Subject: Driverless ball collector for driving ranges

Hello,

We run and supply driving ranges, and we need a battery-powered golf ball picking robot. Staff now collect balls in a caged tractor, which means closing bays or sending someone out under fire. We expect to take 200 machines a year.

It has to find its own way over an open range while people play, stop for anyone in its path, and have a stop button that staff can reach. It will be hit by driven balls, and it works in rain, irrigation and wet grass. Balls are standard: 42.67 mm and 45.9 g.

Each trip should bring in 2,000 balls (92 kg). The machine must empty itself into our pits, which are flush with the ground under a drive-over grid that balls fall through. It should clear at least 1.3 m per pass, must not tread balls into soft turf, and should travel at 6 km/h or more. Our ranges have short banks of up to 20°, which it meets fully loaded.

A charge must last a 10-hour day, and recharging must fit into the 8 hours we are closed. The battery must come out on site without removing bodywork.

Our sheds have doors 1.8 m wide and 1.8 m high, and bays 3.4 m long. Empty, the machine must stay below 400 kg, for the turf and for our trailers.

The firm that will build it has the usual spread for this trade: casting, forging, machining, plastics moulding and forming, rubber, sheet, tube and wire work, welding, coating and electronics assembly, with suppliers for drives, sensors and standard parts.

Please send us a design with your reasoning, and say plainly where it falls short.

Regards,
Range Operations

## Design

**What a full load on a bank asks**

I budget 340 kg empty, so 432 kg with balls. On 20° the slope pulls back with 432 × 9.81 × sin 20° = 1,450 N. Four geared hub motors of 65 N m on 320 mm tyres give 4 × 65 / 0.16 = 1,625 N rated, and 2,625 N at their 105 N m peak. Two driven wheels would fall short even at peak, with 1,312 N.

The other load cases are a shove against a stump, limited by grip to about 1.5 kN (250 kg on the drive wheels, friction 0.6), and a person hauling on the mast head with 300 N.

**Balls first, wheels second**

Towing the picker is simpler, but the tractor's tyres then run over the balls first. Front and rear wheels have different tracks, so four strips of 110 mm, or 30% of the swath, would be trodden. I push the picker ahead on a boom, and all four drive wheels follow the rollers.

One rigid roller of full width would bridge every hollow. I use two sections, each free to pitch ±12° and roll ±15° on its own tow joint. Each roller has 14 discs and is 596 mm wide, and together they reach 1,446 mm. The price is a 254 mm gap in the middle. A V deflector 284 mm wide is to move those balls sideways, and its lower 55 mm is rubber that yields to humps.

**Gripping a ball and letting it go**

The discs stand 41 mm apart, so a ball is squeezed by 1.7 mm and carried up. Comb fingers 22 mm wide reach into the gaps with 9.5 mm free on each side, and strip the balls forward into the basket. HDPE discs 4.5 mm thick give way to the ball. Pipe spacers and four M10 tie rods hold the stack.

A basket with a hinged floor needs a latch that holds 46 kg. Mine is open at the back and closes against a rubber flap. A ram lifts its front by about 25°, which opens a gap some 85 mm wide at the floor. If none has rolled out at full tip, the balls lie 169 mm ahead of the pivot and ask for 450 N × 169 / 326 = 233 N at the ram's shortest lever, plus the basket's own weight. The ram gives 1,500 N.

**Turning without scuffing**

The rollers cannot yaw, so every turn must have its centre on their axle line, 588 mm ahead of the front axle. Front steering alone would drag them sideways. All four wheels therefore steer the same way, the rear pair further: 32° at the inner front wheel puts the centre 1.34 m from the middle, and the inner rear wheel then needs 58° of its 60°.

In front, one servo turns a column and two track rods. The tyre runs 95 mm outside its kingpin, so if only one wheel grips, 406 N × 0.095 m × 70/85 = 32 N m reaches the servo, which is rated at 54 N m. At full lock the rod's levers are 83 and 63 mm, so it is 51 N m, or about 82 N m at peak drive torque; the servo's own peak is 110 N m. Turning the tyre itself adds up to 15 × 83/63 = 20 N m, which passes the rating, so the controller must cut the drive torque at full lock.

Each rear wheel hangs in an aluminium fork with its steering axis over the tyre. Scrubbing on the spot takes about 0.8 × 650 N × 28 mm = 15 N m, again against 54. The spindle runs in two 6305 bearings 58 mm apart. At peak drive the lower one sees 656 N × 437/58 = 4.9 kN, well inside its static rating of about 11 kN.

**Keeping four wheels on the ground**

Two wishbones a side carry the front wheels. At the rear, two level links a side keep the fork upright, so drive and brake forces bypass the spring. One size of coil-over damper serves all four corners.

**Boom, hitch and tow joints**

Two pins 340 mm apart let the boom pitch and nothing else. At the foot of a 20° bank it needs about 24°; the arms meet the hitch beam at 30°.

If one section catches a stump, 1.5 kN at 425 mm off centre bends the boom sideways with 640 N m. In 60 × 40 × 3 tube that is 70 MPa. The same shove, acting 310 mm below the boom, adds some 60 to 75 MPa vertically. S235 carries this steady shove. Running onto a stump hits harder: at 1 m/s the loaded machine brings 216 J, and what boom and tow joints take of it must be worked out before release. The front frame bolts on at two points, and a third bolt, the tie, takes its moment.

The deflector's stalk is 30 mm bar. In 22 mm it would yield at about 1.4 kN, just under the full shove, and a stump would bend it; 30 mm bar carries 1.4 × (30/22)³ = 3.5 kN. Its weld to the tow beam is only some 30 mm high, so a plate under the beam backs it.

**A day's energy and the electronics**

The battery holds 51.2 V × 105 Ah = 5.4 kWh, which allows 540 W for 10 hours. I estimate 520 W at a working pace of 1 m/s. It lies low in a belly tub.

A lidar, a stereo camera and a satellite antenna sit on a forked mast, which also carries their leads. Two stop buttons, one at the tail and one in front, are wired in series. Either opens the main contactor and cuts the supply of the wheel brakes, whose springs then close them. It also cuts the rams. With the tail's alone, staff in front would have to walk round a moving machine. Boom and front frame end at 515 mm, so a folded post on the boom's front end lifts the second button to the tail's 625 mm. It takes four of the hitch plug's twelve poles, and pulling that plug stops the machine too.

**What 200 a year allows**

Frames are sawn S235 tube, mostly 40 × 40 × 3, with bent loops and laser-cut plates, welded and powder coated. Pin holes and bush seats are finished after welding, because weld distortion would put them out of line. Pins, spindles and collars are turned. The forks are sawn and drilled flat bar.

Covers are vacuum-formed ASA, which needs only a one-sided tool; their shapes have sloping sides so that they release. Injection moulds pay only for the discs (5,600 a year) and the wheel caps (800). Motors, servos, dampers, bearings, rams, castor and electronics are bought, except the controller board, which is our own.

**Cables, assembly and service**

Motor leads hang in slack loops to the moving wheels, and the leads of the rams and the front stop button run inside the boom. All leads of shell and mast meet in one plug, and the picker's leads in another at the hitch, so either comes off whole.

The chassis is welded first. Then come suspension and steering, skirts, tub and rear wheels, the deck with its electronics, the shell with its mast, the battery, and last the picker. To change the battery, remove the rear door (four screws), pull the plugs, undo two bolts from below and slide the 45 kg pack onto a lift table.

**Check against the brief**

- 2,000 balls: **missed on volume**. The frame carries 92 kg (at most some 8 MPa in the side rails), but each basket encloses 60 litres, about 880 balls at 60% packing. With their open backs I expect the pair to keep 1,090 level and 1,450 heaped. Longer baskets would push the castor further ahead and load the boom more. They must still grow until the pair keeps 2,000, within the bay's spare 0.33 m; the rams then need more stroke to tip them as far, and the boom must be recalculated.
- Emptying into the pit: to be tested. The basket's lip comes down to about 47 mm above the ground, so it unloads only where balls fall away.
- 1.3 m per pass: **missed in the middle**. The rollers reach across 1,446 mm but cover only 1,192 mm themselves, 108 mm too little; the middle depends on the V. It is blunt, with wings swept back only 16°, and its lower edge runs 33 mm above the ground, higher than a ball's middle, so it may ride over balls in soft turf. The rubber must reach below that middle, 21 mm up and less where the ball has sunk in, and the wings need more sweep, both to be found on soft turf.
- Not treading balls in: **missed at the castor**, which runs ahead on a 66 mm strip. A small V on its fork, rubber-edged for the foot of a bank, must clear the wheel's path. Driving straight, the drive wheels run only where the rollers have passed. In tight turns they don't: at 1.8 m radius the outer rear wheel runs 2.66 m from the centre and the rollers reach 2.52 m, so the route must keep such turns to cleared ground.
- 6 km/h: met, 7.0 km/h at 117 rpm.
- 20° loaded: **missed on wet grass**, to be tested on dry. Rated torque leaves 175 N for rolling drag, so short banks will use some of the peak. Grip is the real limit: the tyres need friction of about 0.63, to climb or to stand braked, more than I expect of wet grass. Lugged tyres that spare the turf, and more of the picker's weight on the drive wheels, through the hitch, have to be worked out and tried, with a boom that stands this load and the harder shove that better grip allows, up to the motors' 2.6 kN; until then it must stay off wet banks.
- 10 hours: **missed as the battery ages**, to be tested when new. On paper it holds only at the working pace of 1 m/s, with little reserve. At 80% of its capacity the battery lasts 8.3 hours, so a larger one must be sized from the measured draw.
- Recharge in 8 hours: met on paper, 105 Ah / 30 A = 3.5 hours, with a 30 A charger that is still to be chosen.
- Battery out without removing bodywork: met, through its own door in the tub; the pack is 338 mm wide, the opening 356 mm.
- Door: met, 1,594 mm wide (about 1,600 with a section rolled) and 1,578 mm high.
- Bay: met, 2.96 m, or 3.07 m with the castor swung forward.
- 400 kg: met on paper, 340 kg by my budget; longer baskets and a larger battery must fit into the 60 kg left.
- Stop button within reach: met from behind and from the front, 625 mm up on the tail and on the boom's post. The front button sits 266 mm behind the bumper's front edge.
- Finding its way, stopping for people, rain and ball strikes: to be tested. Lidar, camera and computer aren't specified as safety-rated, so a rated scanner or contact bumper has to be chosen first, and its stopping distance settled.

None of the changes I still ask for above is in the model that follows yet. The grip on wet banks, the blow from a stump and the stop for people hold up its release; the baskets, the battery and both Vs hold up the series.

design.py (build123d, millimetres) builds the pieces and their assembly, and ends with product, the parts list, where each made piece names the folder of its shop programs. Its other words: bodies: what moves as one, the first standing still; joins: how the copies of a body hold; joints: a tree, each at 0 in the pose drawn; stops: copies that meet at the end of a range; loops: pins that close a linkage; rolls: how it runs on the floor; springs: their two ends; cables: drawn only; order: each copy with the way it comes from, and how far; show: about six seconds of the product at work; along: threaded on before the wire is fixed; carries: the load of its use; yearly: how many are made in a year; spec: the ratings, loads, sizes and flows of such a product; drives: what moves each axis; tools: tool points with their payload. Part 1 of 5:

FILE: design.py
"""Wayrobo WP-1000 golf ball picking robot. x runs to the rear from the tractor's front axle, y to the robot's right."""
import math
from collections import defaultdict
from contextlib import contextmanager
from functools import cache

from build123d import *


X, Y, Z = Vector(1, 0, 0), Vector(0, 1, 0), Vector(0, 0, 1)
UP = (Align.CENTER, Align.CENTER, Align.MIN)
SIDES = {"left": -1, "right": 1}


def sin(angle):
    return math.sin(math.radians(angle))


def cos(angle):
    return math.cos(math.radians(angle))


def tan(angle):
    return math.tan(math.radians(angle))


def grid(across, along, z=0):
    return [(i * across / 2, j * along / 2, z) for i in (-1, 1) for j in (-1, 1)]


def ring(diameter, z=0):
    return grid(diameter * cos(45), diameter * cos(45), z)


# Stock: width, height, wall
TUBE, SMALL_TUBE, CRADLE_TUBE, BOOM_TUBE, ANGLE = (40, 40, 3), (25, 25, 2), (25, 25, 3), (60, 40, 3), (25, 25, 3)
T, ST, TUBE_CORNER = TUBE[0], SMALL_TUBE[0], 1.5
PITCH = {3: 0.5, 4: 0.7, 5: 0.8, 6: 1.0, 8: 1.25, 10: 1.5, 12: 1.75}
TAP_DRILL = {3: 2.5, 4: 3.3, 5: 4.2, 6: 5.0, 8: 6.8, 12: 10.2}
CLEAR = {3: 3.4, 4: 4.5, 5: 5.5, 6: 6.6, 8: 9, 10: 11, 12: 13.5}
CLINCH_HOLE, CABLE_HOLE, LOOM_HOLE, VENT = 8.7, 20, 28, 4
EDGE_BREAK = 0.3  # brushed by hand onto the open cut edges of pieces too long for the tumbler
CRUSH_D, CRUSH_WALL = {6: 12, 10: 16, 12: 18}, 2.5  # a sleeve is welded in wherever a bolt crosses a tube

# Pivots: a plain 12 mm pin or screw shoulder through two lugs, in flanged composite bushes 12 x 14 x 9
PIN_HOLE, BUSH_OD, BUSH_LENGTH, BUSH_FLANGE, END_PLAY = 12.2, 14, 9, 1, 0.2
LUG_T, LOWER_LUG_T, LUG_WIDTH, LUG_REACH = 5, 8, 28, 28
SLEEVE_D, SLEEVE_BORE, LONG_SLEEVE, SHORT_SLEEVE = 25, 13, 120, 42
LONG_GAP = LONG_SLEEVE + 2 * (BUSH_FLANGE + 0.5)
HITCH_GAPS = {s: SHORT_SLEEVE + 2 * (BUSH_FLANGE + play) for s, play in ((-1, 0.4), (1, 2.9))}  # the left arm locates the boom, the right one floats
PIN_D, PIN_GROOVE, PIN_END = 12, (11.5, 1.1), 3  # DIN 471, 12 mm
PIN_SEATS = {lug: LONG_GAP / 2 + lug + END_PLAY for lug in (LUG_T, LOWER_LUG_T)}
PIN_HALVES = {lug: seat + PIN_GROOVE[1] + PIN_END for lug, seat in PIN_SEATS.items()}
EYE_WIDTH = 24
EYE_GAP = EYE_WIDTH + 2 * END_PLAY

# Wheels
TYRE_D, TYRE_WIDTH, RIM_D, TREAD_PITCHES = 320, 110, 246, 48
AXLE_Z, WHEELBASE, FRONT_WHEEL_Y, REAR_WHEEL_Y = TYRE_D / 2, 1044, 490, 300
MOTOR_OFFSET, MOTOR_PCD, MOTOR_LEAD = 65, 64, 27  # the hub motor's flange: from the tyre's middle, 4 x M8, cable outlet
CAP_D, CAP_T, CAP_RING, CAP_DEPTH, CAP_BEAD, CAP_BEAD_DEPTH = 242, 3, 224, 16, 0.8, 12.5
BARB_WIDTH, CAP_RELIEF, CAP_SEAT = 16, 0.2, MOTOR_OFFSET + TYRE_WIDTH / 2 - 3
PRY_NOTCH, PRY_ANGLE = (3, 8), 10  # takes a blade beside one barb

# Chassis
FRAME_Z, RAIL_Y, FRAME_HALF, NOSE_X, NOSE_HALF = 411, 150, 345, -185, 235
FRAME_LOW, FRAME_TOP = FRAME_Z - T / 2, FRAME_Z + T / 2
CROSS_X = (-NOSE_X, 400, 800, 1160)
BODY_BOLT_Y, DECK_SCREW_X, THREAD_BOSS = 330, (-110, 390, 600, 790), 10
TAB_REACH = 16
TOWER_X, TOWER_Z = 1060, 682
HITCH_Z, HITCH_Y, HITCH_SWING = 495, 170, 30
HITCH_X = NOSE_X - T / 2 - LUG_REACH
HITCH_SOCKET_D = 20  # the picker's leads unplug at the hitch beam

# Front subframe and suspension
CRADLE_X, CRADLE_Y, CRADLE_Z = 100, 138, 149
STRUT_D, STRUT_WALL, STRUT_TOP_Y, UPPER_RAIL_Z = 22, 2, 215, 272
STRUT_FOOT = Vector(CRADLE_X, CRADLE_Y, CRADLE_Z + ST / 2)
STRUT_RUN = Vector(-NOSE_X, STRUT_TOP_Y, FRAME_LOW) - STRUT_FOOT
UPPER_RAIL_END = STRUT_FOOT + STRUT_RUN * ((UPPER_RAIL_Z - STRUT_FOOT.Z) / STRUT_RUN.Z)
ARM_GAP = 100
LOWER_PIVOT, UPPER_PIVOT = Vector(0, CRADLE_Y + ST / 2 + LUG_REACH, CRADLE_Z), Vector(0, 188, CRADLE_Z + ARM_GAP)
HANGER_REACH = Vector(0, UPPER_RAIL_END.Y, UPPER_RAIL_Z) - UPPER_PIVOT
BONE_D, BONE_WALL, BONE_HALF, BONE_NOSE = 20, 2, 48, 155
BONE_LINE = [(-BONE_HALF, 0, 0), (-BONE_HALF, BONE_NOSE, 0), (BONE_HALF, BONE_NOSE, 0), (BONE_HALF, 0, 0)]
GUSSET_T, SEAT_T = 8, 6
JOINT_BALL, JOINT_HOUSING, JOINT_FLANGE_T, JOINT_BOLTS, STUD_REACH = 24, 34, 10, [(-25, -30, 0), (25, -30, 0)], 24  # bolt-on ball joints
BALL_DROP = (BONE_D - JOINT_FLANGE_T) / 2
DAMPER_SEAT_Y = 108
KINGPIN_Y, KNUCKLE_T, KNUCKLE_HALF = 395, 8, 45
KNUCKLE_GAP, KNUCKLE_Z = ARM_GAP + 2 * STUD_REACH, CRADLE_Z - BALL_DROP + ARM_GAP / 2
KNUCKLE_WEB = FRONT_WHEEL_Y - MOTOR_OFFSET - KINGPIN_Y
BALL_WIDTH, BALL_SPACER, SPACER_D, SPACER_WALL = 16, 8, 16, 1.5

# Front steering. The rollers can't yaw, so every turn has its centre on their axle line: all four wheels steer the same way,
# the rear pair further, and track rods ahead of the axle turn the wheel nearer to that centre more (32 and 18 degrees at full lock)
COLUMN_X, SHAFT_D, DRIVE_FLATS, DRIVE_LENGTH, STEER_LOCK = 5, 20, 16, 34, 32
DRIVE_REACH = 29  # column and spindles end short of the floor of the servo's socket, which takes no end load
PITMAN_REACH, PITMAN_HALF, PITMAN_T, TRACK_Z, STEER_ARM = 70, 45, 10, 191, (85, -12)
TRACK_RISE = 8  # the track rods slope as the wishbones do, so that the wheels keep their toe as they spring
BRIDGE_T, JOURNAL = 8, 14
BRIDGE_Z = CRADLE_Z + ST / 2
COLUMN_Z = BRIDGE_Z + BRIDGE_T + BUSH_FLANGE - JOURNAL
TRACK_D, TRACK_SETBACK, TRACK_THREAD = 18, 30, 28
TRACK_INNER, TRACK_OUTER = Vector(COLUMN_X - PITMAN_REACH, PITMAN_HALF, TRACK_Z + TRACK_RISE), Vector(-STEER_ARM[0], KINGPIN_Y + STEER_ARM[1], TRACK_Z)
TRACK_LENGTH = (TRACK_OUTER - TRACK_INNER).length - 2 * TRACK_SETBACK
SERVO_PCD, SERVO_FLANGE_T = 80, 8

# Coil-over dampers, one size on all four wheels
DAMPER_TOP = Vector(0, RAIL_Y + T / 2 + LUG_REACH, FRAME_Z)
DAMPER_FOOT = LOWER_PIVOT + (0, DAMPER_SEAT_Y, BONE_D / 2 + SEAT_T + LUG_REACH)
DAMPER_LENGTH, DAMPER_STROKE = (DAMPER_TOP - DAMPER_FOOT).length, 20
SPRING_D, SPRING_WIRE, SPRING_COILS, SPRING_LOW, SPRING_HIGH = 48, 7.5, 8, 36, 62

# Rear suspension and steering: two level links a side keep the carrier upright, so that drive and brake forces pass the spring by
LINK_X, LINK_Y, LINK_Z, LINK_PLATE = (CROSS_X[2] + T / 2 + LUG_REACH, 980), 290, (447, 537), (108, 6)
CHEEK_Y = (LONG_GAP + LUG_T) / 2
SWING_X, SWING_T, BRIDGE_LENGTH, REAR_LOCK = (995, 1090), 12, 50, 60
REAR_DAMPER_TOP = Vector(TOWER_X + T / 2 + LUG_REACH, LINK_Y - CHEEK_Y - (LUG_T + EYE_GAP) / 2, TOWER_Z)
REAR_DAMPER_FOOT = REAR_DAMPER_TOP - Z * DAMPER_LENGTH
DAMPER_LUG_REACH = REAR_DAMPER_FOOT.X - SWING_X[1] + BRIDGE_LENGTH
FORK_T, FORK_TOP, FORK_LENGTH, FORK_OVER, LEG_WIDTH, LEG_BELOW, LEG_SCREW_X = 20, 350, 150, 38, 100, 50, (-36, -12, 12, 36)
SPINDLE_PCD, BEARING_BORE, BEARING_OD, BEARING_WIDTH, BEARING_SEATS = 52, 25, 62, 17, (20, 78)  # 6305 bearings
BEARING_RING = 37
SHAFT_SEAT, HOUSING_SEAT = BEARING_BORE + 0.015, BEARING_OD - 0.025  # m5 and N7
CLIP_GROOVE = (23.9, 1.3)  # DIN 471, 25 mm
HOUSING_Z = FORK_TOP + BEARING_SEATS[0] - 1
SWING_Z = FORK_TOP + BEARING_SEATS[1] + BEARING_WIDTH + 5
HOUSING_LENGTH = SWING_Z - HOUSING_Z

# Body. Rows: height, front, rear, half width, front and rear corner radius
WALL, CREASE_Z, DECK_Z, HUMP_Z, SADDLE_Z, PLINTH_Z = 3, 552, 703, 712, 578, 800
CREASE = (CREASE_Z, -222, 1252, 390, 125, 45)
SHELL_ROWS = [CREASE, (HUMP_Z, -96, 1152, 314, 85, 35)]
PLINTH_ROWS = [(DECK_Z - 10, -62, 439, 168, 55, 55), (PLINTH_Z, 64, 345, 75, 30, 30)]
SADDLE = [(525, DECK_Z), (650, SADDLE_Z), (888, SADDLE_Z), (962, HUMP_Z)]
SHELL_BLEND = 10
SKIRT_Z = FRAME_LOW - WALL
SKIRT_ROWS = [(SKIRT_Z, -197, 1220, 364, 99, 19), (440, -216, 1246, 384, 119, 39), CREASE]
WAIST_R, FLOOR_R, SEAM = 40, 10, 0.6
SKIRT_SEAM, SKIRT_OPENING, SKIRT_END, WHEEL_WELL = 560, 305, 1185, (960, 1135, 353)
NOTCH_HALF, NOTCH_Z, NOTCH_R = 240, 522, 45
SIDE_PANEL, PANEL_T = [(95, 0), (170, -107), (1018, -107), (1100, 0)], 2
TAIL_LAMP_X, TAIL_LAMP_Z, TAIL_LAMP_HEIGHT, NOSE_LAMP_Z, NOSE_LAMP_LENGTH, LAMP_HOLE = 1102, 541, 20, 752, 160, 8
BEACON_AT, BEACON_HOLE = (1066, -252), 20.5
STOP_Y, MAIN_Y, SOCKET_Y, TAIL_PARTS_Z, STOP_HOLE, SOCKET_HOLE = -130, 80, 135, 625, 22.5, 24.5
BRACKET_T, BRACKET_LEG, SIDE_BRACKET_Y, TAIL_BRACKET_X, GLUE = 2, 45, 371, 1200, 0.1
TUB_T, TUB_HALF, TUB_Z, TUB_FLOOR, TUB_RIM = 2, 350, 160, (370, 815), (225, 900)
DOORWAY_HALF, DOOR_LAP, DOOR_SCREWS = 178, 24, (40, 195)  # the battery is unplugged here, and slides out on its rails onto a lift table

# Mast and head
MAST_X, MAST_LEAN, MAST_DEPTH, MAST_T, STEM_HALF, FORK_HALF, ARM_WIDTH = 93, 21.5, 66, 2, 48, 147, 45
CROTCH, CROTCH_DEPTH, NECK_R, SHOULDER_R, INNER_R = 420, 52, 16, 75, 30
FOOT_T, FOOT_BOLTS, MAST_HOLE = 10, (44, 64), 25
FOOT_X = MAST_X + FOOT_T * tan(MAST_LEAN) + MAST_DEPTH / 2 / cos(MAST_LEAN)
MAST_SPACER_D, PEDESTAL_T, PEDESTAL_BOLTS = 18, 6, 90
PEDESTAL_X = [FOOT_X + s * PEDESTAL_BOLTS / 2 for s in (-1, 1)]
HEAD_Z, HEAD_BASE_T, HEAD_SEAM, HEAD_TOP = 1489, 4, 1558, 1574
HEAD_FLOOR = HEAD_Z + HEAD_BASE_T
HEAD_GASKET_T, HEAD_GASKET_SQUEEZED, HEAD_GASKET_WIDTH = 3, 2, 7
HEAD_ROWS = [(HEAD_FLOOR, 214, 460, 150, 30, 30), (HEAD_SEAM, 196, 470, 165, 36, 36)]
LID_ROWS = [HEAD_ROWS[1], (HEAD_TOP, 200, 466, 161, 32, 32)]
ARM_TOP_X = MAST_X + (HEAD_Z - PLINTH_Z) * tan(MAST_LEAN) + MAST_DEPTH / 2 / cos(MAST_LEAN)
WINDOW_HALF, WINDOW_Z, WINDOW_R, LENS_Y, LENS_Z, LENS_HOLE = 66, 1536, 13, 102, 1518, 12.5
POST_HOLES = [(x, y, 0) for x in (274, 436) for y in (-80, 80)]
CAMERA_HOLES = [(244, y, 0) for y in (-45, 45)]
ANTENNA_X, ANTENNA_HOLES, LIDAR_X, LIDAR_HOLES = 412, [(412, y, 0) for y in (-25, 25)], 310, (48, 36)
LOOM_HOLES, LIDAR_LEAD_X = [(ARM_TOP_X, s * (FORK_HALF - ARM_WIDTH / 2), 0) for s in (-1, 1)], LIDAR_X + 50
GUARD_WIRE, GUARD_R, GUARD_DEPTH, GUARD_BEND, GUARD_RISE, GUARD_THREAD, GUARD_RING_ARC = 4, 54, 68, 46, 12, 18, 359
GUARD_LINE = [(-GUARD_R, 0, GUARD_RISE), (-GUARD_R, 0, -GUARD_DEPTH), (GUARD_R, 0, -GUARD_DEPTH), (GUARD_R, 0, GUARD_RISE)]
DEEP_GUARD_LINE = [(x, y, z if z > 0 else z - GUARD_WIRE) for x, y, z in GUARD_LINE]
GUARD_HOLES = [(LIDAR_X + x, y, 0) for x, y, _ in ring(2 * GUARD_R)]

# Deck and what stands on it: middle, size, the pitch of the screws along each flange, and the sockets at the front and the rear in pitches off the middle
DECK_T, DECK_X, DECK_HALF, UNIT_FLANGE = 6, (-140, 815), 310, (16, 4)
DECK_TOP = FRAME_TOP + DECK_T
UNITS = {"Computer": ([(270, 0)], (130, 200, 60), 90, ((-2, -1, 0, 1, 2), ())),
         "Receiver": ([(275, 235)], (140, 90, 35), 110, ((-1, 0, 1), ())),
         "Motor driver": ([(600, -240), (600, 240)], (190, 100, 50), 160, ((-1.5, -0.5, 0.5, 1.5),) * 2),
         "Converter 24 V": ([(-40, -225)], (120, 80, 40), 0, ((), (-1, 1))),
         "Converter 12 V": ([(-40, 225)], (120, 80, 40), 0, ((), (-1, 0, 1))),
         "Contactor": ([(745, -65)], (80, 100, 70), 0, ((-1.5, -0.5, 0.5), ())),
         "Charge diode": ([(745, 91)], (60, 60, 70), 0, ((-0.5, 0.5), ())),
         "Fuse block": ([(500, 0)], (100, 200, 70), 0, ((-3, -2, -1, 1, 2, 3), (-3, -2, -1, 2, 3)))}
BOARD_AT, BOARD_SIZE, BOARD_HOLES, BOARD_T, BOARD_LIFT = (260, -235), (160, 100), (148, 88), 1.6, 10
HEADER_PITCH, HEADER_ROWS = 28, {38: ("24 V", "Left ram", "Right ram", "Contactor", "Stop"), -38: ("Computer", "Left drives", "Right drives", "Body", "Tail lamp")}
BOARD_PLUGS = {name: (k * HEADER_PITCH, y) for y, names in HEADER_ROWS.items() for k, name in enumerate(names, -2)}
ENTRY, BOARD_LEAD = (136, 22, 5), 6  # a window over each row of headers passes their plugs: length, width and corner radius
HOOD_LIFT, GASKET_T, GASKET_SQUEEZED, GASKET_WIDTH = 35, 6, 4, 9
HOOD_ROWS = [(GASKET_SQUEEZED, -90, 90, 60, 11, 11), (BOARD_LIFT + BOARD_T + HOOD_LIFT + WALL, -87, 87, 57, 8, 8)]
SOCKET_PITCH, SOCKET_LENGTH, PLUG_LENGTH, FRONT_LEAD = 26, 8, 45, (75, 280)
FRONT_LEAD_HOLES = [(FRONT_LEAD[0], s * FRONT_LEAD[1], 0) for s in (-1, 1)]

# All leads of shell and mast end in one plug at the deck's rear edge, which a hand reaches from under the tail
BODY_SOCKET, BODY_SOCKET_D, BODY_SOCKET_TAIL, BODY_PLUG_LENGTH = Vector(DECK_X[1], 23, DECK_TOP + 43), 36, 40, 80
SOCKET_BRACKET_T, SOCKET_BRACKET_HOLES = 3, [(-19, s * 20, 0) for s in (-1, 1)]

# Battery: its skids run under two rails up to a stop, and its bolts lie behind the middle, so that it fits one way only
BATTERY_X, BATTERY_SIZE, BATTERY_HOLES, SKID, SKID_PLAY = 605, (410, 290, 215), [(150, s * 95, 0) for s in (-1, 1)], (24, 21), 0.5
BATTERY_Z, BATTERY_RAIL_Y, BATTERY_STOP_LENGTH = TUB_Z + TUB_T, BATTERY_SIZE[1] / 2 + SKID[0] + SKID_PLAY + ANGLE[2], 200
POLE_Y, POLE_Z, POLE_D, POLE_HEIGHT, POLE_OUTLET, SIGNAL_AT = 90, 150, 22, 12, Vector(40, 0, 23), (105, 190)

# Boom
YOKE_X, YOKE_REACH, LADDER_HALF, RUNG_X, LADDER_BRACE = -445, 140, 205, (-1425, -1355), 100
ARM_OVERRUN = (LUG_REACH - T / 2 * sin(HITCH_SWING)) / cos(HITCH_SWING)  # the arm's end meets the hitch beam at full swing
STOP_POST, STOP_POST_X = (48, 70, 135, 3), RUNG_X[0] + T / 2 + 5  # width, depth, height and sheet; it lifts a second stop button as high as the tail's
STOP_LEAD, STOP_LEAD_HOLE, STOP_OUTLET = 5, 12, Vector(STOP_POST_X + 65, 9.5, HITCH_Z + T / 2)  # its lead comes up beside those of the rams

# Front frame
LOOP_Z, LOOP_Y, LOOP_FRONT, LOOP_BEND, PORTAL_X, PORTAL_BRACE = 380, 240, -1685, 80, -1510, 89
LOOP_HALF = LOOP_Y + T / 2
LOOP_LINE = [(0, -LOOP_Y, 0), (LOOP_FRONT - PORTAL_X + T / 2, -LOOP_Y, 0), (LOOP_FRONT - PORTAL_X + T / 2, LOOP_Y, 0), (0, LOOP_Y, 0)]
JOINT_X, JOINT_Z = PORTAL_X + T / 2 + SLEEVE_D / 2, 500
SHIM = 2.5  # the gap at each bolt between boom and front frame, which is packed with washers to suit
BEAM_X, SECTION_Y, KNEE = -1352, 425, (95, 120)
TIE_Y, TIE_REACH = 60, (HITCH_Z - LOOP_Z - T) / 2  # a bolted tie takes the front frame's moment into the boom
CASTOR_X, CASTOR_TRAIL, CASTOR_D, CASTOR_WIDTH, CASTOR_BOLTS, CASTOR_PLATE = -1605, 72, 280, 66, (80, 140), (250, 10)
DEFLECTOR_Z, DEFLECTOR_HALF, DEFLECTOR_SWEEP, DEFLECTOR_T = (33, 132), 142, 16, 3
BLADE_T, BLADE_FREE = 6, 55  # the blades are rubber, and give way to the ground below their steel back
STALK_D = 30
STALK_X, DEFLECTOR_NOSE = BEAM_X + T / 2 + STALK_D / 2, -(STALK_D + DEFLECTOR_T) / 2 / cos(DEFLECTOR_SWEEP)

# Tow joints of the sections: a T that rolls in the post's foot, with a long sleeve for pitch. Its two arms carry the stops
TOW_Z, TOW_X, TOW_HEAD, TOW_BUSH, TOW_FILLET = 185, -1298, 38, (34, 20, 30), 1
FOOT_SQUARE, FOOT_Z, STOP_T, SECTION_ROLL, SECTION_PITCH = 45, (162, 226), 10, 15, 12
TOW_SHOULDER = BEAM_X + FOOT_SQUARE / 2 + END_PLAY
TOW_SHANK, TOW_NECK, TOW_WASHER = FOOT_SQUARE + 3 * END_PLAY, TOW_X - TOW_SHOULDER, (40, 8)
DOG_REACH, DOG_D, DOG_PLAY, NOSE_REACH, NOSE_RISE = 80, 16, 0.2, 43, 2  # stop arms and cheeks are flat plates, which hang below the bow

# Sections
SIDE_Y, SIDE_Z, SIDE_FRONT, SIDE_SLOPE, SIDE_TAIL, TAIL_BOLT = 350, 230, -1200, 11, 125, 97
BOW_Y, BOW_X, BOW_BEND = 170, -1297, 100
BOW_LINE = [(0, -BOW_Y, 0), (BOW_X - SIDE_FRONT - T, -BOW_Y, 0), (BOW_X - SIDE_FRONT - T, BOW_Y, 0), (0, BOW_Y, 0)]
ROLLER_X, DISC_D, DISC_T, DISC_GAP, DISCS = -588, 290, 4.5, 41, 14  # the gap grips a ball of 42.67
ROLLER_Z, DISC_PITCH = DISC_D / 2, DISC_T + DISC_GAP
STACK = DISCS * DISC_PITCH - DISC_GAP
PIPE_D, PIPE_WALL, TIE_PCD, TIE_LENGTH, END_PLATE_D, END_PLATE_T, AXLE_LENGTH = 160, 4.7, 136, 632, 200, 3, 736
PEG_D, PEG_HEIGHT = 5, 3  # four pegs on each face of a disc centre the spacer
PEG_R = PIPE_D / 2 - PIPE_WALL - 0.3 - PEG_D / 2
COLLAR_D, COLLAR_LENGTH, COLLAR_HOLE = 35, 16, 6.2
HUB_SEAT = STACK / 2 + END_PLATE_T + COLLAR_LENGTH / 2
BLOCK_H, BLOCK_BOLTS, BLOCK_FOOT = 33.3, 95, 14  # UCP204
TAIL_HOLES = (-BLOCK_BOLTS / 2, BLOCK_BOLTS / 2, TAIL_BOLT)
BLOCK_SEAT = (SIDE_Z - ROLLER_Z - (BLOCK_H + T / 2) * cos(SIDE_SLOPE)) / sin(SIDE_SLOPE)
KINK_X = ROLLER_X + (BLOCK_H + T / 2) * sin(SIDE_SLOPE) - BLOCK_SEAT * cos(SIDE_SLOPE)
COMB_X, COMB_T, COMB_SLOPE, COMB_LENGTH, FINGER_WIDTH, FINGER_LENGTH = -760, 3, 12, 124, 22, 100
COMB_BOLT_Y = [k * DISC_PITCH for k in (-5.5, -1.5, 1.5, 5.5)]  # in line with discs, out of the balls' way
GATE_Z, GATE_T, GATE_LOW, GATE_FLANGE = 83, 2, 143, 22
FLAP_Z, FLAP_T, FLAP_HALF, FLAP_BOLT_Z, FLAP_BOLT_Y = (88, 172), 5, 320, 159, (-270, -90, 90, 270)  # the basket shuts against rubber, which gives way to a hand or a ball
RAIL_PLATE, RAIL_PLATE_X, STUB_PLATE_Y = (40, 30, 2), [-1145 + 182 * k for k in range(3)], 308

# Baskets, about their pivot
PIVOT_H, PIVOT_BOLTS, PIVOT_FOOT, STUB_D, STUB_LENGTH = 22, 63, 6, 15, 40  # KP002
BASKET_X, BASKET_Z, BASKET_HALF, BASKET_T = -860, SIDE_Z + T / 2 + PIVOT_H, 325, 1.5
BASKET_LINE = [(-71, 97), (-294, 97), (-294, -27), (-237, -178), (82, -188)]
BASKET_LIP, ROOF_FLANGE, FLOOR_FLANGE = (82, -15), 15, 22
WRAP_LINE = [(BASKET_LINE[0][0], BASKET_LINE[0][1] - ROOF_FLANGE), *BASKET_LINE, (BASKET_LINE[-1][0], BASKET_LINE[-1][1] - FLOOR_FLANGE)]  # flanges stiffen both free edges
SLOT_WIDTH, SLOT_PITCH, SIDE_SLOT_PITCH = 13, 30, 28.3
RAM_FOOT, RAM_CLOSED, RAM_STROKE, RAM_LEAN, RAM_ROD, RAM_HOLE, RAM_LUG_T = Vector(-1250, 0, 166), 255, 150, 12, 20, 8.2, 4
RAM_GAP, RAM_EYE = RAM_ROD + 1.4, 41
RAM_FOOT_GAP, REST_Y, REST_SIZE = RAM_EYE + 4 * END_PLAY, 165, 32
RAM_TIP = RAM_FOOT + Vector(sin(RAM_LEAN), 0, cos(RAM_LEAN)) * RAM_CLOSED


# Features that many pieces share

def at(point, z=Z, x=None, y=None):
    """A place: the piece's origin at the point, its z and its x or y along the given ways."""
    z = Vector(z).normalized()
    x = Vector(y).cross(z) if y is not None else Vector(x) if x is not None else X if abs(z.X) < 0.9 else Y
    return Location(Plane(Vector(point), x_dir=x - z * x.dot(z), z_dir=z))


def holes(diameter, points, way=Z, length=70):
    """Holes that reach to both sides of each point."""
    with Locations(*[at(p, way) for p in points]):
        Cylinder(diameter / 2, length, mode=Mode.SUBTRACT)


def tapped(size, depth, points, way):
    """Blind threads, drilled two pitches deeper."""
    drill, floor = TAP_DRILL[size] / 2, depth + 2 * PITCH[size]
    with Locations(*[at(p, way) for p in points]):
        Cylinder(size / 2, depth, align=UP, mode=Mode.SUBTRACT)
        Cylinder(drill, floor, align=UP, mode=Mode.SUBTRACT)
        with Locations((0, 0, floor)):
            Cone(drill, 0, drill * tan(31), align=UP, mode=Mode.SUBTRACT)


def tube_bore(section):
    width, height, wall = section
    with BuildSketch() as sketch:
        RectangleRounded(width - 2 * wall, height - 2 * wall, (TUBE_CORNER - 1) * wall)
    return sketch.sketch


def tube_section(section):
    width, height, wall = section
    with BuildSketch() as sketch:
        RectangleRounded(width, height, TUBE_CORNER * wall)
        add(tube_bore(section), mode=Mode.SUBTRACT)
    return sketch.sketch


def pipe_section(diameter, wall):
    with BuildSketch() as sketch:
        Circle(diameter / 2)
        Circle(diameter / 2 - wall, mode=Mode.SUBTRACT)
    return sketch.sketch


def angle_section(section):
    width, height, wall = section
    return outline((0, 0), (width, 0), (width, wall), (wall, wall), (wall, height), (0, height))


def wire_section(diameter):
    with BuildSketch() as sketch:
        Circle(diameter / 2)
    return sketch.sketch


def sawn(section, length, start=0, end=0):
    """Stock along x about the origin, with its ends mitred about z."""
    extrude(Plane.YZ * section, amount=length / 2 + 60, both=True)
    split(bisect_by=Plane((-length / 2, 0, 0), z_dir=(cos(start), -sin(start), 0)))
    split(bisect_by=Plane((length / 2, 0, 0), z_dir=(-cos(end), sin(end), 0)))


def sawn_brace(section, a, b):
    """A tube across a square corner; its outer face reaches a along one leg and b along the other."""
    slant = math.degrees(math.atan2(a, b))
    sawn(tube_section(section), math.hypot(a, b) - section[0] / 2 * (a / b + b / a), -slant, 90 - slant)


def brace_place(section, corner, u, a, v, b):
    span, half = math.hypot(a, b), section[0] / 2
    way = (v * b - u * a) / span
    return at(Vector(corner) + (u * (a - half * span / b) + v * (b - half * span / a)) / 2, way.cross(u * b + v * a), way)


def bent(section, line, radius):
    """Stock bent along a line of corners."""
    with BuildLine(mode=Mode.PRIVATE) as path:
        FilletPolyline(line, radius=radius)
    sweep(Plane(line[0], x_dir=Z if line[0][2] == line[1][2] else Y, z_dir=Vector(line[1]) - Vector(line[0])) * section, path.wire())


def outline(*corners):
    """A polygon of (x, y) or (x, y, radius) corners."""
    area = sum(a[0] * b[1] - a[1] * b[0] for a, b in zip(corners, corners[1:] + corners[:1]))
    with BuildSketch() as sketch:
        Polygon(*[c[:2] for c in corners[::1 if area > 0 else -1]], align=None)
        for x, y, radius in (c for c in corners if len(c) == 3):
            fillet(sketch.vertices().sort_by_distance((x, y, 0))[0], radius)
    return sketch.sketch


def beside(line, distance):
    """The line of corners moved to its left, each with the way it turns."""
    ways = [(Vector(*b) - Vector(*a)).normalized() for a, b in zip(line, line[1:])]
    corners = []
    for point, a, b in zip(line, ways[:1] + ways, ways + ways[-1:]):
        moved = Vector(*point) + Z.cross(a + b) * (distance / (1 + a.dot(b)))
        corners.append((moved.X, moved.Y, 0 if a is b else math.copysign(1, a.cross(b).Z)))
    return corners


def folded(line, thickness, *radii):
    """The section of sheet folded along its middle line, with those inside radii."""
    radii = [0, *(radii * (len(line) - 2) if len(radii) == 1 else radii), 0]
    faces = [[(x, y, r + thickness * (turn != side)) if turn else (x, y) for (x, y, turn), r in zip(beside(line, side * thickness / 2), radii)] for side in (1, -1)]
    return outline(*faces[0], *faces[1][::-1])


def break_edges(faces, thickness, size):
    """Chamfers both edges of each cut face of a sheet, and on round the arcs that follow; with no size the sheet stays as the laser leaves it."""
    across = lambda edge: abs(edge.length - thickness) < 0.001
    if size:
        chamfer([edge for face in faces if any(map(across, face.edges())) for edge in face.edges().filter_by(GeomType.LINE) if not across(edge)], size)


def turned(outside, bore=()):
    """Revolves (radius, z) corners about z; outside and bore both run upward."""
    inside = list(bore)[::-1] or [(0, outside[-1][1]), (0, outside[0][1])]
    revolve(Plane.XZ * outline(*outside, *inside), Axis.Z)


def flats(across, low, high):
    with Locations(*[(0, s * (across / 2 + 10), low) for s in (-1, 1)]):
        Box(60, 20, high - low, align=UP, mode=Mode.SUBTRACT)


def plan(row):
    z, front, rear, half, front_r, rear_r = row
    return Pos(0, 0, z) * outline((front, -half, front_r), (rear, -half, rear_r), (rear, half, rear_r), (front, half, front_r))


def row_at(a, b, z, wall=0):
    """The row at height z on the slope from row a to row b, a wall further in."""
    rates = [(v - u) / (b[0] - a[0]) for u, v in zip(a, b)]
    _, front, rear, half, front_r, rear_r = (u + rate * (z - a[0]) for u, rate in zip(a, rates))
    steps = [wall * math.hypot(1, rate) for rate in rates]
    return z, front + steps[1], rear - steps[2], half - steps[3], front_r - steps[3], rear_r - steps[3]


def lofted(*rows):
    return Solid.make_loft([plan(row).face().outer_wire() for row in rows], ruled=True)


def on_slope(a, b, z, column, across=0):
    """A place on the front (1), rear (2) or right (3) face between two rows, with z pointing out of it."""
    rate, way = (b[column] - a[column]) / (b[0] - a[0]), {1: -X, 2: X, 3: Y}[column]
    reach = row_at(a, b, z)[column]
    point = (across, reach, z) if column == 3 else (reach, across, z)
    return at(point, way - Z * (rate if column > 1 else -rate), y=Z)


# Pivot parts

def sleeve_shape(length):
    r, seat, end = SLEEVE_D / 2, BUSH_OD / 2, length / 2
    return [(r - 0.5, -end), (r, 0.5 - end), (r, end - 0.5), (r - 0.5, end)], [(seat + 0.5, -end), (seat, 0.5 - end), (seat, end - 0.5), (seat + 0.5, end)]


@cache
def make_pivot_sleeve():
    with BuildPart() as sleeve:
        turned(*sleeve_shape(LONG_SLEEVE))
    return sleeve.part


@cache
def make_hitch_sleeve():
    with BuildPart() as sleeve:
        turned(*sleeve_shape(SHORT_SLEEVE))
    return sleeve.part


PIN_CHAMFER = 0.8


@cache
def make_pivot_pin(lug=LUG_T):
    r, half = PIN_D / 2, PIN_HALVES[lug]
    with BuildPart() as pin:
        turned([(r - PIN_CHAMFER, -half), (r, PIN_CHAMFER - half), (r, half - PIN_CHAMFER), (r - PIN_CHAMFER, half)])
        for k in (-1, 1):
            extrude(Plane((0, 0, k * PIN_SEATS[lug]), z_dir=Z * k) * pipe_section(PIN_GROOVE[0] + 4, 2), amount=PIN_GROOVE[1], mode=Mode.SUBTRACT)
    return pin.part


@cache
def make_lug(reach=LUG_REACH, thickness=LUG_T):
    with BuildPart() as lug:
        with BuildSketch():
            Circle(LUG_WIDTH / 2)
            Rectangle(LUG_WIDTH, reach, align=(Align.CENTER, Align.MAX))
            Circle(PIN_HOLE / 2, mode=Mode.SUBTRACT)
        extrude(amount=thickness / 2, both=True)
    return lug.part


@cache
def make_crush_sleeve(size, length=T):
    with BuildPart() as sleeve:
        extrude(pipe_section(CRUSH_D[size], CRUSH_WALL), amount=length / 2, both=True)
    return sleeve.part


@cache
def make_thread_boss():
    with BuildPart() as boss:
        Cylinder(CRUSH_D[6] / 2, THREAD_BOSS)
        holes(5, [(0, 0, 0)])  # tapped M5
    return boss.part


@cache
def make_cable_tab():
    with BuildPart() as tab:
        with BuildSketch():
            Circle(TAB_REACH)
            Rectangle(2 * TAB_REACH, TAB_REACH, align=(Align.CENTER, Align.MIN))
            Circle(CABLE_HOLE / 2, mode=Mode.SUBTRACT)
        extrude(amount=-LUG_T)
    return tab.part


@cache
def make_end_cap():
    with BuildPart() as cap:
        extrude(tube_bore(TUBE), amount=-TUBE[2])
    return cap.part


@cache
def make_small_end_cap():
    with BuildPart() as cap:
        extrude(tube_bore(SMALL_TUBE), amount=-SMALL_TUBE[2])
    return cap.part


# Chassis

RAIL_FROM, RAIL_TO = NOSE_X + T / 2, CROSS_X[-1] + T / 2
RAIL_MID = (RAIL_FROM + RAIL_TO) / 2
OUTRIGGER_MID = (RAIL_Y + T / 2 + FRAME_HALF) / 2


@cache
def make_chassis_rail():
    with BuildPart() as rail:
        sawn(tube_section(TUBE), RAIL_TO - RAIL_FROM)
        holes(CRUSH_D[6], [(x - RAIL_MID, 0, 0) for x in PEDESTAL_X])
        holes(CRUSH_D[6], [(x - RAIL_MID, 0, T / 2) for x in DECK_SCREW_X], length=10)
    return rail.part


@cache
def make_cross_tube():
    with BuildPart() as tube:
        sawn(tube_section(TUBE), 2 * RAIL_Y - T)
    return tube.part


@cache
def make_tail_tube():
    with BuildPart() as tube:
        add(make_cross_tube())
        holes(CRUSH_D[6], [(0, 0, 0)])
    return tube.part


@cache
def make_outrigger():
    with BuildPart() as tube:
        sawn(tube_section(TUBE), FRAME_HALF - RAIL_Y - T / 2)
        holes(CRUSH_D[6], [(BODY_BOLT_Y - OUTRIGGER_MID, 0, 0)])
    return tube.part


@cache
def make_frame_beam():
    with BuildPart() as tube:
        sawn(tube_section(TUBE), 2 * NOSE_HALF)
    return tube.part


@cache
def make_hitch_beam():
    with BuildPart() as tube:
        sawn(tube_section(TUBE), 2 * NOSE_HALF)
        holes(HITCH_SOCKET_D + 0.5, [(0, 0, 0)], Y)
    return tube.part


@cache
def make_hitch_post():
    with BuildPart() as tube:
        sawn(tube_section(TUBE), HITCH_Z - FRAME_Z - T)
    return tube.part


@cache
def make_tower_post():
    with BuildPart() as tube:
        sawn(tube_section(TUBE), TOWER_Z - FRAME_Z - T)
    return tube.part


@cache
def make_strut():
    slant = STRUT_RUN.get_angle(Z)
    with BuildPart() as strut:
        sawn(pipe_section(STRUT_D, STRUT_WALL), STRUT_RUN.length, slant, slant)
    return strut.part


@cache
def make_cradle_rail():
    with BuildPart() as tube:
        sawn(tube_section(CRADLE_TUBE), 2 * CRADLE_X - ST)
    return tube.part


@cache
def make_cradle_bar():
    with BuildPart() as tube:
        sawn(tube_section(SMALL_TUBE), 2 * CRADLE_Y + ST)
    return tube.part


UPPER_RAIL_LENGTH = 2 * UPPER_RAIL_END.X - 8


@cache
def make_upper_rail():
    with BuildPart() as rail:
        sawn(pipe_section(STRUT_D, STRUT_WALL), UPPER_RAIL_LENGTH)
        for s in (-1, 1):  # coped to the struts
            holes(STRUT_D, [(s * UPPER_RAIL_END.X, 0, 0)], (s * STRUT_RUN.X, STRUT_RUN.Y, STRUT_RUN.Z))
    return rail.part


@cache
def make_hanger():
    with BuildPart() as hanger:
        with BuildSketch():
            Circle(12)
            with Locations((0, HANGER_REACH.length)):
                Circle(16)
            Polygon((12, 0), (16, HANGER_REACH.length), (-16, HANGER_REACH.length), (-12, 0), align=None)
        extrude(amount=LUG_T / 2, both=True)
        holes(PIN_HOLE, [(0, 0, 0)])
        holes(STRUT_D + 0.4, [(0, HANGER_REACH.length, 0)])
    return hanger.part


@cache
def make_column_bridge():
    with BuildPart() as bridge:
        with BuildSketch():
            RectangleRounded(30, 2 * CRADLE_Y + 10, 4)
        extrude(amount=BRIDGE_T)
        holes(BUSH_OD, [(0, 0, 0)])
    return bridge.part


TUB_LOW, TUB_HIGH = TUB_Z + 2 * TUB_T, SKIRT_Z - 2 * TUB_T


@cache
def make_tub(edge=EDGE_BREAK):
    side, rim, floor = TUB_HALF - TUB_T / 2, SKIRT_Z - TUB_T / 2, TUB_Z + TUB_T / 2
    with BuildPart() as tub:
        extrude(Plane.YZ * folded([(40 - side, rim), (-side, rim), (-side, floor), (side, floor), (side, rim), (side - 40, rim)], TUB_T, TUB_T), amount=TUB_RIM[1], dir=X)
        flank = outline((TUB_FLOOR[0], TUB_Z - 1), (TUB_FLOOR[1], TUB_Z - 1), (TUB_FLOOR[1], TUB_LOW), (TUB_RIM[1], TUB_HIGH), (TUB_RIM[1], SKIRT_Z + 1), (TUB_RIM[0], SKIRT_Z + 1), (TUB_RIM[0], TUB_HIGH), (TUB_FLOOR[0], TUB_LOW))
        extrude(Plane.XZ * flank, amount=TUB_HALF + 1, both=True, mode=Mode.INTERSECT)
        break_edges(tub.faces(), TUB_T, edge)
        holes(CLINCH_HOLE, [(x, s * BODY_BOLT_Y, rim) for x in CROSS_X[1:3] for s in (-1, 1)], length=10)
        holes(CLEAR[8], [(BATTERY_X + x, y, floor) for x, y, _ in BATTERY_HOLES], length=10)
        holes(8, [(TUB_FLOOR[0] + 25, s * (TUB_HALF - 30), floor) for s in (-1, 1)], length=10)  # drains
    return tub.part


def tub_end_run(k):
    return Vector(TUB_RIM[k] - TUB_FLOOR[k], 0, TUB_HIGH - TUB_LOW)


TUB_INNER, TUB_END_LENGTH = TUB_HALF - TUB_T, [math.floor(tub_end_run(k).length) for k in (0, 1)]
DOOR_HOLES = [(s * (DOORWAY_HALF + DOOR_LAP / 2), y, 0) for y in DOOR_SCREWS for s in (-1, 1)]


@cache
def make_tub_front(edge=EDGE_BREAK):
    half, length = TUB_INNER, TUB_END_LENGTH[0]
    with BuildPart() as plate:
        extrude(outline((TUB_T - half, 0), (half - TUB_T, 0), (half, 3), (half, length), (-half, length), (-half, 3)), amount=TUB_T / 2, both=True)
        break_edges(plate.faces(), TUB_T, edge)
    return plate.part


@cache
def make_tub_rear():
    half, length = TUB_INNER, TUB_END_LENGTH[1]
    with BuildPart() as plate:
        extrude(outline((DOORWAY_HALF, 0), (half - TUB_T, 0), (half, 3), (half, length), (DOORWAY_HALF, length, 3)), amount=TUB_T / 2, both=True)
        holes(CLINCH_HOLE, [p for p in DOOR_HOLES if p[0] > 0])
    return plate.part


@cache
def make_battery_door(edge=EDGE_BREAK):
    with BuildPart() as door:
        with BuildSketch():
            RectangleRounded(2 * (DOORWAY_HALF + DOOR_LAP), TUB_END_LENGTH[1], 6, align=(Align.CENTER, Align.MIN))
        extrude(amount=TUB_T / 2, both=True)
        break_edges(door.faces(), TUB_T, edge)
        holes(CLEAR[6], DOOR_HOLES)
    return door.part


@cache
def make_battery_rail():
    with BuildPart() as rail:
        sawn(angle_section(ANGLE), BATTERY_SIZE[0])
    return rail.part


@cache
def make_battery_stop():
    with BuildPart() as stop:
        sawn(angle_section(ANGLE), BATTERY_STOP_LENGTH)
    return stop.part


def unit_holes(name):
    _, (_, width, _), pitch, _ = UNITS[name]
    return sorted(set(grid(pitch, width + UNIT_FLANGE[0])))


UNIT_HOLES = [(u + x, v + y, 0) for name, (places, *_) in UNITS.items() for u, v in places for x, y, _ in unit_holes(name)]
SOCKET_BRACKET_SCREWS = [(BODY_SOCKET.X + x, BODY_SOCKET.Y + y, 0) for x, y, _ in SOCKET_BRACKET_HOLES]


@cache
def make_deck():
    with BuildPart() as deck:
        extrude(plan((0, *DECK_X, DECK_HALF, 40, 20)), amount=DECK_T)
        holes(CLEAR[5], [(x, s * RAIL_Y, 0) for x in DECK_SCREW_X for s in (-1, 1)])
        holes(CLEAR[6], [(x, s * RAIL_Y, 0) for x in PEDESTAL_X for s in (-1, 1)])
        holes(6, [(COLUMN_X + x, y, 0) for x, y, _ in ring(SERVO_PCD)])  # tapped M6
        holes(SHAFT_D + 4, [(COLUMN_X, 0, 0)])
        holes(5, UNIT_HOLES + SOCKET_BRACKET_SCREWS)  # tapped M5
        holes(3, [(BOARD_AT[0] + x, BOARD_AT[1] + y, 0) for x, y, _ in grid(*BOARD_HOLES)])  # tapped M3
        holes(CABLE_HOLE, FRONT_LEAD_HOLES)
    return deck.part


@cache
def make_socket_bracket():
    middle, rise = SOCKET_BRACKET_T / 2, BODY_SOCKET.Z - DECK_TOP
    with BuildPart() as bracket:
        extrude(Plane.XZ * folded([(-28, middle), (-middle, middle), (-middle, rise + 28)], SOCKET_BRACKET_T, SOCKET_BRACKET_T), amount=30, both=True)
        holes(CLEAR[5], SOCKET_BRACKET_HOLES, length=10)
        holes(BODY_SOCKET_D + 0.5, [(0, 0, rise)], X, 10)
    return bracket.part


@cache
def make_controller_board():
    with BuildPart() as board:
        with BuildSketch():
            Rectangle(*BOARD_SIZE)
        extrude(amount=BOARD_T)
        holes(3.2, grid(*BOARD_HOLES))
    return board.part


@cache
def hood_form(wall=0, below=0):
    low, high = HOOD_ROWS
    with BuildPart() as form:
        add(lofted(row_at(low, high, low[0] - below, wall), row_at(low, high, high[0] - wall, wall)))
        fillet(form.edges().group_by(Axis.Z)[-1], 2 * WALL - wall)
    return form.part


def entry_window(y=0, grown=0):
    length, width, radius = ENTRY
    with BuildSketch() as window:
        with Locations((0, y)):
            RectangleRounded(length + 2 * grown, width + 2 * grown, radius + grown)
    return window.sketch


@cache
def make_board_hood():
    top = HOOD_ROWS[1][0]
    with BuildPart() as hood:
        add(hood_form())
        add(hood_form(WALL, 5), mode=Mode.SUBTRACT)
        holes(CLEAR[3], grid(*BOARD_HOLES, top), length=10)
        for y in HEADER_ROWS:
            extrude(Plane.XY.offset(top) * entry_window(y), amount=-WALL - 1, mode=Mode.SUBTRACT)
    return hood.part


@cache
def make_hood_gasket():
    outer, inner = (plan((0, *row_at(*HOOD_ROWS, GASKET_SQUEEZED, (WALL + k * GASKET_WIDTH) / 2)[1:])) for k in (-1, 1))
    with BuildPart() as gasket:
        extrude(outer, amount=GASKET_T)
        extrude(inner, amount=GASKET_T, mode=Mode.SUBTRACT)
    return gasket.part


# Front suspension and steering

@cache
def make_wishbone():
    with BuildPart() as bone:
        with BuildLine() as path:
            Line(BONE_LINE[0], (-BONE_HALF, BONE_NOSE - BONE_HALF))
            nose = CenterArc((0, BONE_NOSE - BONE_HALF), BONE_HALF, 180, -180)
            Line(nose @ 1, BONE_LINE[-1])
        sweep(Plane(BONE_LINE[0], z_dir=Y) * pipe_section(BONE_D, BONE_WALL), path.wire())
        holes(SLEEVE_D, [(0, 0, 0)], X, LONG_SLEEVE + 20)  # coped to the sleeve
    return bone.part


def joint_gusset(pivot, *root):
    """A plate under a wishbone's nose, which reaches out under the ball joint's flange."""
    ball = KINGPIN_Y - pivot.Y - BONE_NOSE
    half = [*root, (40, ball - 16, 8)]
    extrude(outline(*half, *[(-x, *rest) for x, *rest in half[::-1]]), amount=GUSSET_T)
    holes(JOINT_HOUSING + 10, [(0, ball, 0)])
    holes(CLEAR[10], [(x, ball + y, 0) for x, y, _ in JOINT_BOLTS])


@cache
def make_nose_gusset():
    with BuildPart() as gusset:
        joint_gusset(UPPER_PIVOT, (40, -15, 3))
    return gusset.part


@cache
def make_lower_gusset():
    with BuildPart() as gusset:
        joint_gusset(LOWER_PIVOT, (BONE_HALF + 4, -65, 4), (BONE_HALF + 4, -10, 20))
    return gusset.part


@cache
def make_damper_seat():
    with BuildPart() as seat:
        with BuildSketch():
            RectangleRounded(2 * BONE_HALF + 10, 48, 4)
        extrude(amount=SEAT_T)
    return seat.part


@cache
def make_knuckle():
    web, ear, axle = KNUCKLE_WEB - KNUCKLE_T / 2, (KNUCKLE_GAP + KNUCKLE_T) / 2, AXLE_Z - KNUCKLE_Z
    half = [(KNUCKLE_HALF, KNUCKLE_WEB + 1), (KNUCKLE_HALF, 6, 6), (16, -17, 16)]
    with BuildPart() as knuckle:
        extrude(Plane.YZ * folded([(-30, -ear), (web, -ear), (web, ear), (-30, ear)], KNUCKLE_T, KNUCKLE_T), amount=KNUCKLE_HALF + 5, both=True)
        extrude(outline(*half, *[(-x, *rest) for x, *rest in half[::-1]]), amount=KNUCKLE_GAP, both=True, mode=Mode.INTERSECT)
        holes(PIN_HOLE, [(0, 0, 0)], length=2 * KNUCKLE_GAP)
        holes(CLEAR[8], [(x, web, axle + z) for x, z, _ in ring(MOTOR_PCD)], Y, 2 * KNUCKLE_T)
        holes(CABLE_HOLE, [(0, web, axle + MOTOR_LEAD)], Y, 2 * KNUCKLE_T)
    return knuckle.part


@cache
def make_steering_arm():
    (x, y), web = STEER_ARM, KNUCKLE_WEB - KNUCKLE_T
    with BuildPart() as arm:
        extrude(outline((-16, web), (-16, web - 6), (-x, y - 20, 14), (-x - 22, y - 6, 14), (-x - 5, y + 20, 14), (-KNUCKLE_HALF, KNUCKLE_WEB - 2), (-KNUCKLE_HALF, web)), amount=KNUCKLE_T / 2, both=True)
        holes(PIN_HOLE, [(-x, y, 0)])
    return arm.part


@cache
def make_ball_spacer():
    with BuildPart() as spacer:
        extrude(pipe_section(SPACER_D, SPACER_WALL), amount=BALL_SPACER)
    return spacer.part


COLUMN_LENGTH = DECK_TOP + DRIVE_REACH - COLUMN_Z
COLUMN = [(5.5, 0), (5.98, 0.5), (5.98, JOURNAL), (SHAFT_D / 2 - 0.5, JOURNAL), (SHAFT_D / 2, JOURNAL + 0.5), (SHAFT_D / 2, COLUMN_LENGTH - 1), (SHAFT_D / 2 - 1, COLUMN_LENGTH)]


@cache
def make_steering_column():
    with BuildPart() as column:
        turned(COLUMN)
        extrude(Plane.XY.offset(PIN_END) * pipe_section(PIN_GROOVE[0] + 4, 2), amount=PIN_GROOVE[1], mode=Mode.SUBTRACT)  # a circlip under the bush holds the column down
        flats(DRIVE_FLATS, COLUMN_LENGTH - DRIVE_LENGTH, COLUMN_LENGTH)
    return column.part

@cache
def make_pitman_arm():
    with BuildPart() as arm:
        extrude(outline((22, -14, 14), (-PITMAN_REACH - 15, -PITMAN_HALF - 26, 13), (-PITMAN_REACH - 15, PITMAN_HALF + 26, 13), (22, 14, 14)), amount=PITMAN_T)
        holes(SHAFT_D + 0.3, [(0, 0, 0)])
        holes(PIN_HOLE, [(-PITMAN_REACH, s * PITMAN_HALF, 0) for s in (-1, 1)])
    return arm.part


@cache
def make_track_rod():
    with BuildPart() as rod:
        Cylinder(TRACK_D / 2, TRACK_LENGTH, rotation=(0, 90, 0))
        for s in (-1, 1):
            tapped(12, TRACK_THREAD, [(s * TRACK_LENGTH / 2, 0, 0)], -X * s)
    return rod.part


# Rear links, carriers and forks

LINK_TOP = LINK_Z[1] + LUG_WIDTH / 2


@cache
def make_link_bracket():
    web, tip, low = CROSS_X[2] + (T + LUG_T) / 2, LINK_X[0] + LUG_WIDTH / 2, FRAME_LOW + 6
    with BuildPart() as bracket:
        extrude(Plane.XY.offset(low) * folded([(tip, -CHEEK_Y), (web, -CHEEK_Y), (web, CHEEK_Y), (tip, CHEEK_Y)], LUG_T, LUG_T), amount=LINK_TOP - low)
        holes(PIN_HOLE, [(LINK_X[0], 0, z) for z in LINK_Z], Y, 2 * LONG_GAP)
    return bracket.part


@cache
def make_link_plate():
    with BuildPart() as plate:
        Box(LINK_X[1] - LINK_X[0] - SLEEVE_D, *LINK_PLATE)
    return plate.part


@cache
def make_swing_plate():
    front, rear = (x - WHEELBASE for x in SWING_X)
    axis = Vector(0, REAR_WHEEL_Y - LINK_Y)
    with BuildPart() as plate:
        with Locations(((front + rear) / 2, 0, 0)):
            Box(rear - front, LONG_GAP, SWING_T)
        holes(SHAFT_D + 8, [axis])
        holes(CLEAR[6], [axis + p for p in ring(SERVO_PCD)])
    return plate.part


@cache
def make_carrier_cheek():
    r, (eye_x, _, eye_z) = LUG_WIDTH / 2, REAR_DAMPER_FOOT
    with BuildPart() as cheek:
        extrude(outline((LINK_X[1] - r, eye_z - r, 10), (eye_x + r, eye_z - r, 12), (eye_x + r, SWING_Z + SWING_T, 12), (SWING_X[1], SWING_Z + SWING_T, 10), (SWING_X[0] + 14, LINK_TOP, 10), (LINK_X[1] - r, LINK_TOP, 10)), amount=LUG_T / 2, both=True)
        holes(PIN_HOLE, [*[(LINK_X[1], z, 0) for z in LINK_Z], (eye_x, eye_z, 0)])
    return cheek.part


@cache
def make_carrier_web():
    with BuildPart() as web:
        Box(LINK_TOP - SWING_Z - SWING_T - LUG_T, LONG_GAP, LUG_T, align=(Align.MIN, Align.CENTER, Align.CENTER))
    return web.part


@cache
def make_damper_bridge():
    with BuildPart() as bridge:
        Box(BRIDGE_LENGTH, EYE_GAP, SWING_T)
    return bridge.part


SPINDLE_LENGTH = SWING_Z + SWING_T + DRIVE_REACH - FORK_TOP
SPINDLE_FLANGE, CLIP_SEAT = 8, BEARING_SEATS[1] + BEARING_WIDTH
SPINDLE = [(34, 0), (34.5, 0.5), (34.5, SPINDLE_FLANGE - 0.5), (34, SPINDLE_FLANGE), (16.5, SPINDLE_FLANGE), (16.5, BEARING_SEATS[0]), (SHAFT_SEAT / 2, BEARING_SEATS[0]),
           (SHAFT_SEAT / 2, CLIP_SEAT + 4), (BEARING_BORE / 2 - 1, CLIP_SEAT + 5), (SHAFT_D / 2, CLIP_SEAT + 5), (SHAFT_D / 2, SPINDLE_LENGTH - 1), (SHAFT_D / 2 - 1, SPINDLE_LENGTH)]


@cache
def make_spindle():
    with BuildPart() as spindle:
        turned(SPINDLE)
        extrude(Plane.XY.offset(CLIP_SEAT) * pipe_section(CLIP_GROOVE[0] + 4, 2), amount=CLIP_GROOVE[1], mode=Mode.SUBTRACT)
        flats(DRIVE_FLATS, SPINDLE_LENGTH - DRIVE_LENGTH, SPINDLE_LENGTH)
        holes(CLEAR[8], ring(SPINDLE_PCD))
    return spindle.part


LOW_SEAT, HIGH_SEAT = FORK_TOP + BEARING_SEATS[0] + BEARING_WIDTH - HOUSING_Z, FORK_TOP + BEARING_SEATS[1] - HOUSING_Z
HOUSING = [(35.5, 0), (36.5, 1), (36.5, HOUSING_LENGTH - 14), (46, HOUSING_LENGTH - 14), (47, HOUSING_LENGTH - 13), (47, HOUSING_LENGTH - 1), (46, HOUSING_LENGTH)]
HOUSING_BORE = [(BEARING_OD / 2 + 0.5, 0), (HOUSING_SEAT / 2, 0.5), (HOUSING_SEAT / 2, LOW_SEAT), (27.5, LOW_SEAT), (27.5, HIGH_SEAT), (HOUSING_SEAT / 2, HIGH_SEAT), (HOUSING_SEAT / 2, HOUSING_LENGTH - 0.5), (BEARING_OD / 2 + 0.5, HOUSING_LENGTH)]


@cache
def make_spindle_housing():
    with BuildPart() as housing:
        turned(HOUSING, HOUSING_BORE)
        holes(6, ring(SERVO_PCD, HOUSING_LENGTH))  # tapped M6
    return housing.part


FORK_INNER = MOTOR_OFFSET + FORK_T
LEG_TOP = FORK_TOP - FORK_T - AXLE_Z


@cache
def make_fork_top():
    with BuildPart() as top:
        with Locations((0, (FORK_OVER - FORK_INNER) / 2, 0)):
            Box(FORK_LENGTH, FORK_OVER + FORK_INNER, FORK_T)
        holes(8, ring(SPINDLE_PCD))  # tapped M8
        holes(CLEAR[8], [(x, FORK_T / 2 - FORK_INNER, 0) for x in LEG_SCREW_X])
    return top.part


@cache
def make_fork_leg():
    with BuildPart() as leg:
        with Locations((0, 0, -LEG_BELOW)):
            Box(LEG_WIDTH, FORK_T, LEG_TOP + LEG_BELOW, align=UP)
        holes(CLEAR[8], [(x, 0, z) for x, z, _ in ring(MOTOR_PCD)], Y)
        holes(CABLE_HOLE, [(0, 0, MOTOR_LEAD)], Y)
        tapped(8, 19, [(x, 0, LEG_TOP) for x in LEG_SCREW_X], -Z)
    return leg.part


@cache
def make_wheel_cap():
    r, wall = CAP_RING / 2, 2.2
    with BuildPart() as cap:
        revolve(Plane.XZ * outline((r - 1, 0.8 - CAP_DEPTH), (r - 0.3, 0.8 - CAP_DEPTH), (r + CAP_BEAD, -CAP_BEAD_DEPTH), (r - 1, 3 - CAP_BEAD_DEPTH)), Axis.Z)
        with PolarLocations(r, 4):
            Box(10, BARB_WIDTH, 2 * CAP_DEPTH, mode=Mode.INTERSECT)
        revolve(Plane.XZ * outline((0, 0), (r - wall - 0.2, 0, 0.8), (r - wall, -CAP_DEPTH), (r - 0.2, -CAP_DEPTH), (r, 0), (r + 1, 0), (CAP_D / 2, CAP_RELIEF), (CAP_D / 2 - 0.3, CAP_T, 2), (0, CAP_T)), Axis.Z)
        with PolarLocations(CAP_D / 2, 1, PRY_ANGLE):
            Box(2 * PRY_NOTCH[0], PRY_NOTCH[1], 4 * CAP_T, mode=Mode.SUBTRACT)
    return cap.part


# Body

@cache
def shell_form(wall=0, below=0):
    """The body above the crease, a wall further in."""
    low, high = SHELL_ROWS
    dip = [(x, z) for x, z, _ in beside([(low[1] - 10, DECK_Z), *SADDLE[:3], (SADDLE[3][0] + (SADDLE[3][0] - SADDLE[2][0]) / 4, HUMP_Z + (HUMP_Z - SADDLE_Z) / 4)], -wall)]
    with BuildPart() as plinth:
        add(lofted(row_at(*PLINTH_ROWS, PLINTH_ROWS[0][0], wall), row_at(*PLINTH_ROWS, PLINTH_Z - wall, wall)))
        fillet(plinth.edges().group_by(Axis.Z)[-1], SHELL_BLEND - wall)
    with BuildPart() as form:
        add(lofted(row_at(low, high, CREASE_Z - below, wall), row_at(low, high, HUMP_Z - wall, wall)))
        cutter = outline(dip[0], (*dip[1], 2 * SHELL_BLEND - wall), (*dip[2], 2 * SHELL_BLEND + wall), (*dip[3], 2 * SHELL_BLEND + wall), dip[4], (dip[0][0], dip[4][1]))
        extrude(Plane.XZ * cutter, amount=low[3] + 20, both=True, mode=Mode.SUBTRACT)
        fillet([e for e in form.edges() if e.bounding_box().min.Z > CREASE_Z + 1 and is_ridge(form.part, e)], SHELL_BLEND - wall)
        add(plinth.part)
        fillet([e for e in form.edges().filter_by_position(Axis.Z, DECK_Z - wall - 0.01, DECK_Z - wall + 0.01) if abs(e.center().Y) < PLINTH_ROWS[0][3] and PLINTH_ROWS[0][1] < e.center().X < PLINTH_ROWS[0][2]], SHELL_BLEND + wall)
    return form.part


def is_ridge(solid, edge):
    point = edge.position_at(0.5)
    normals = [face.normal_at(point) for face in solid.faces() if any(edge.is_same(e) for e in face.edges())]
    return len(normals) == 2 and normals[0].get_angle(normals[1]) > 5
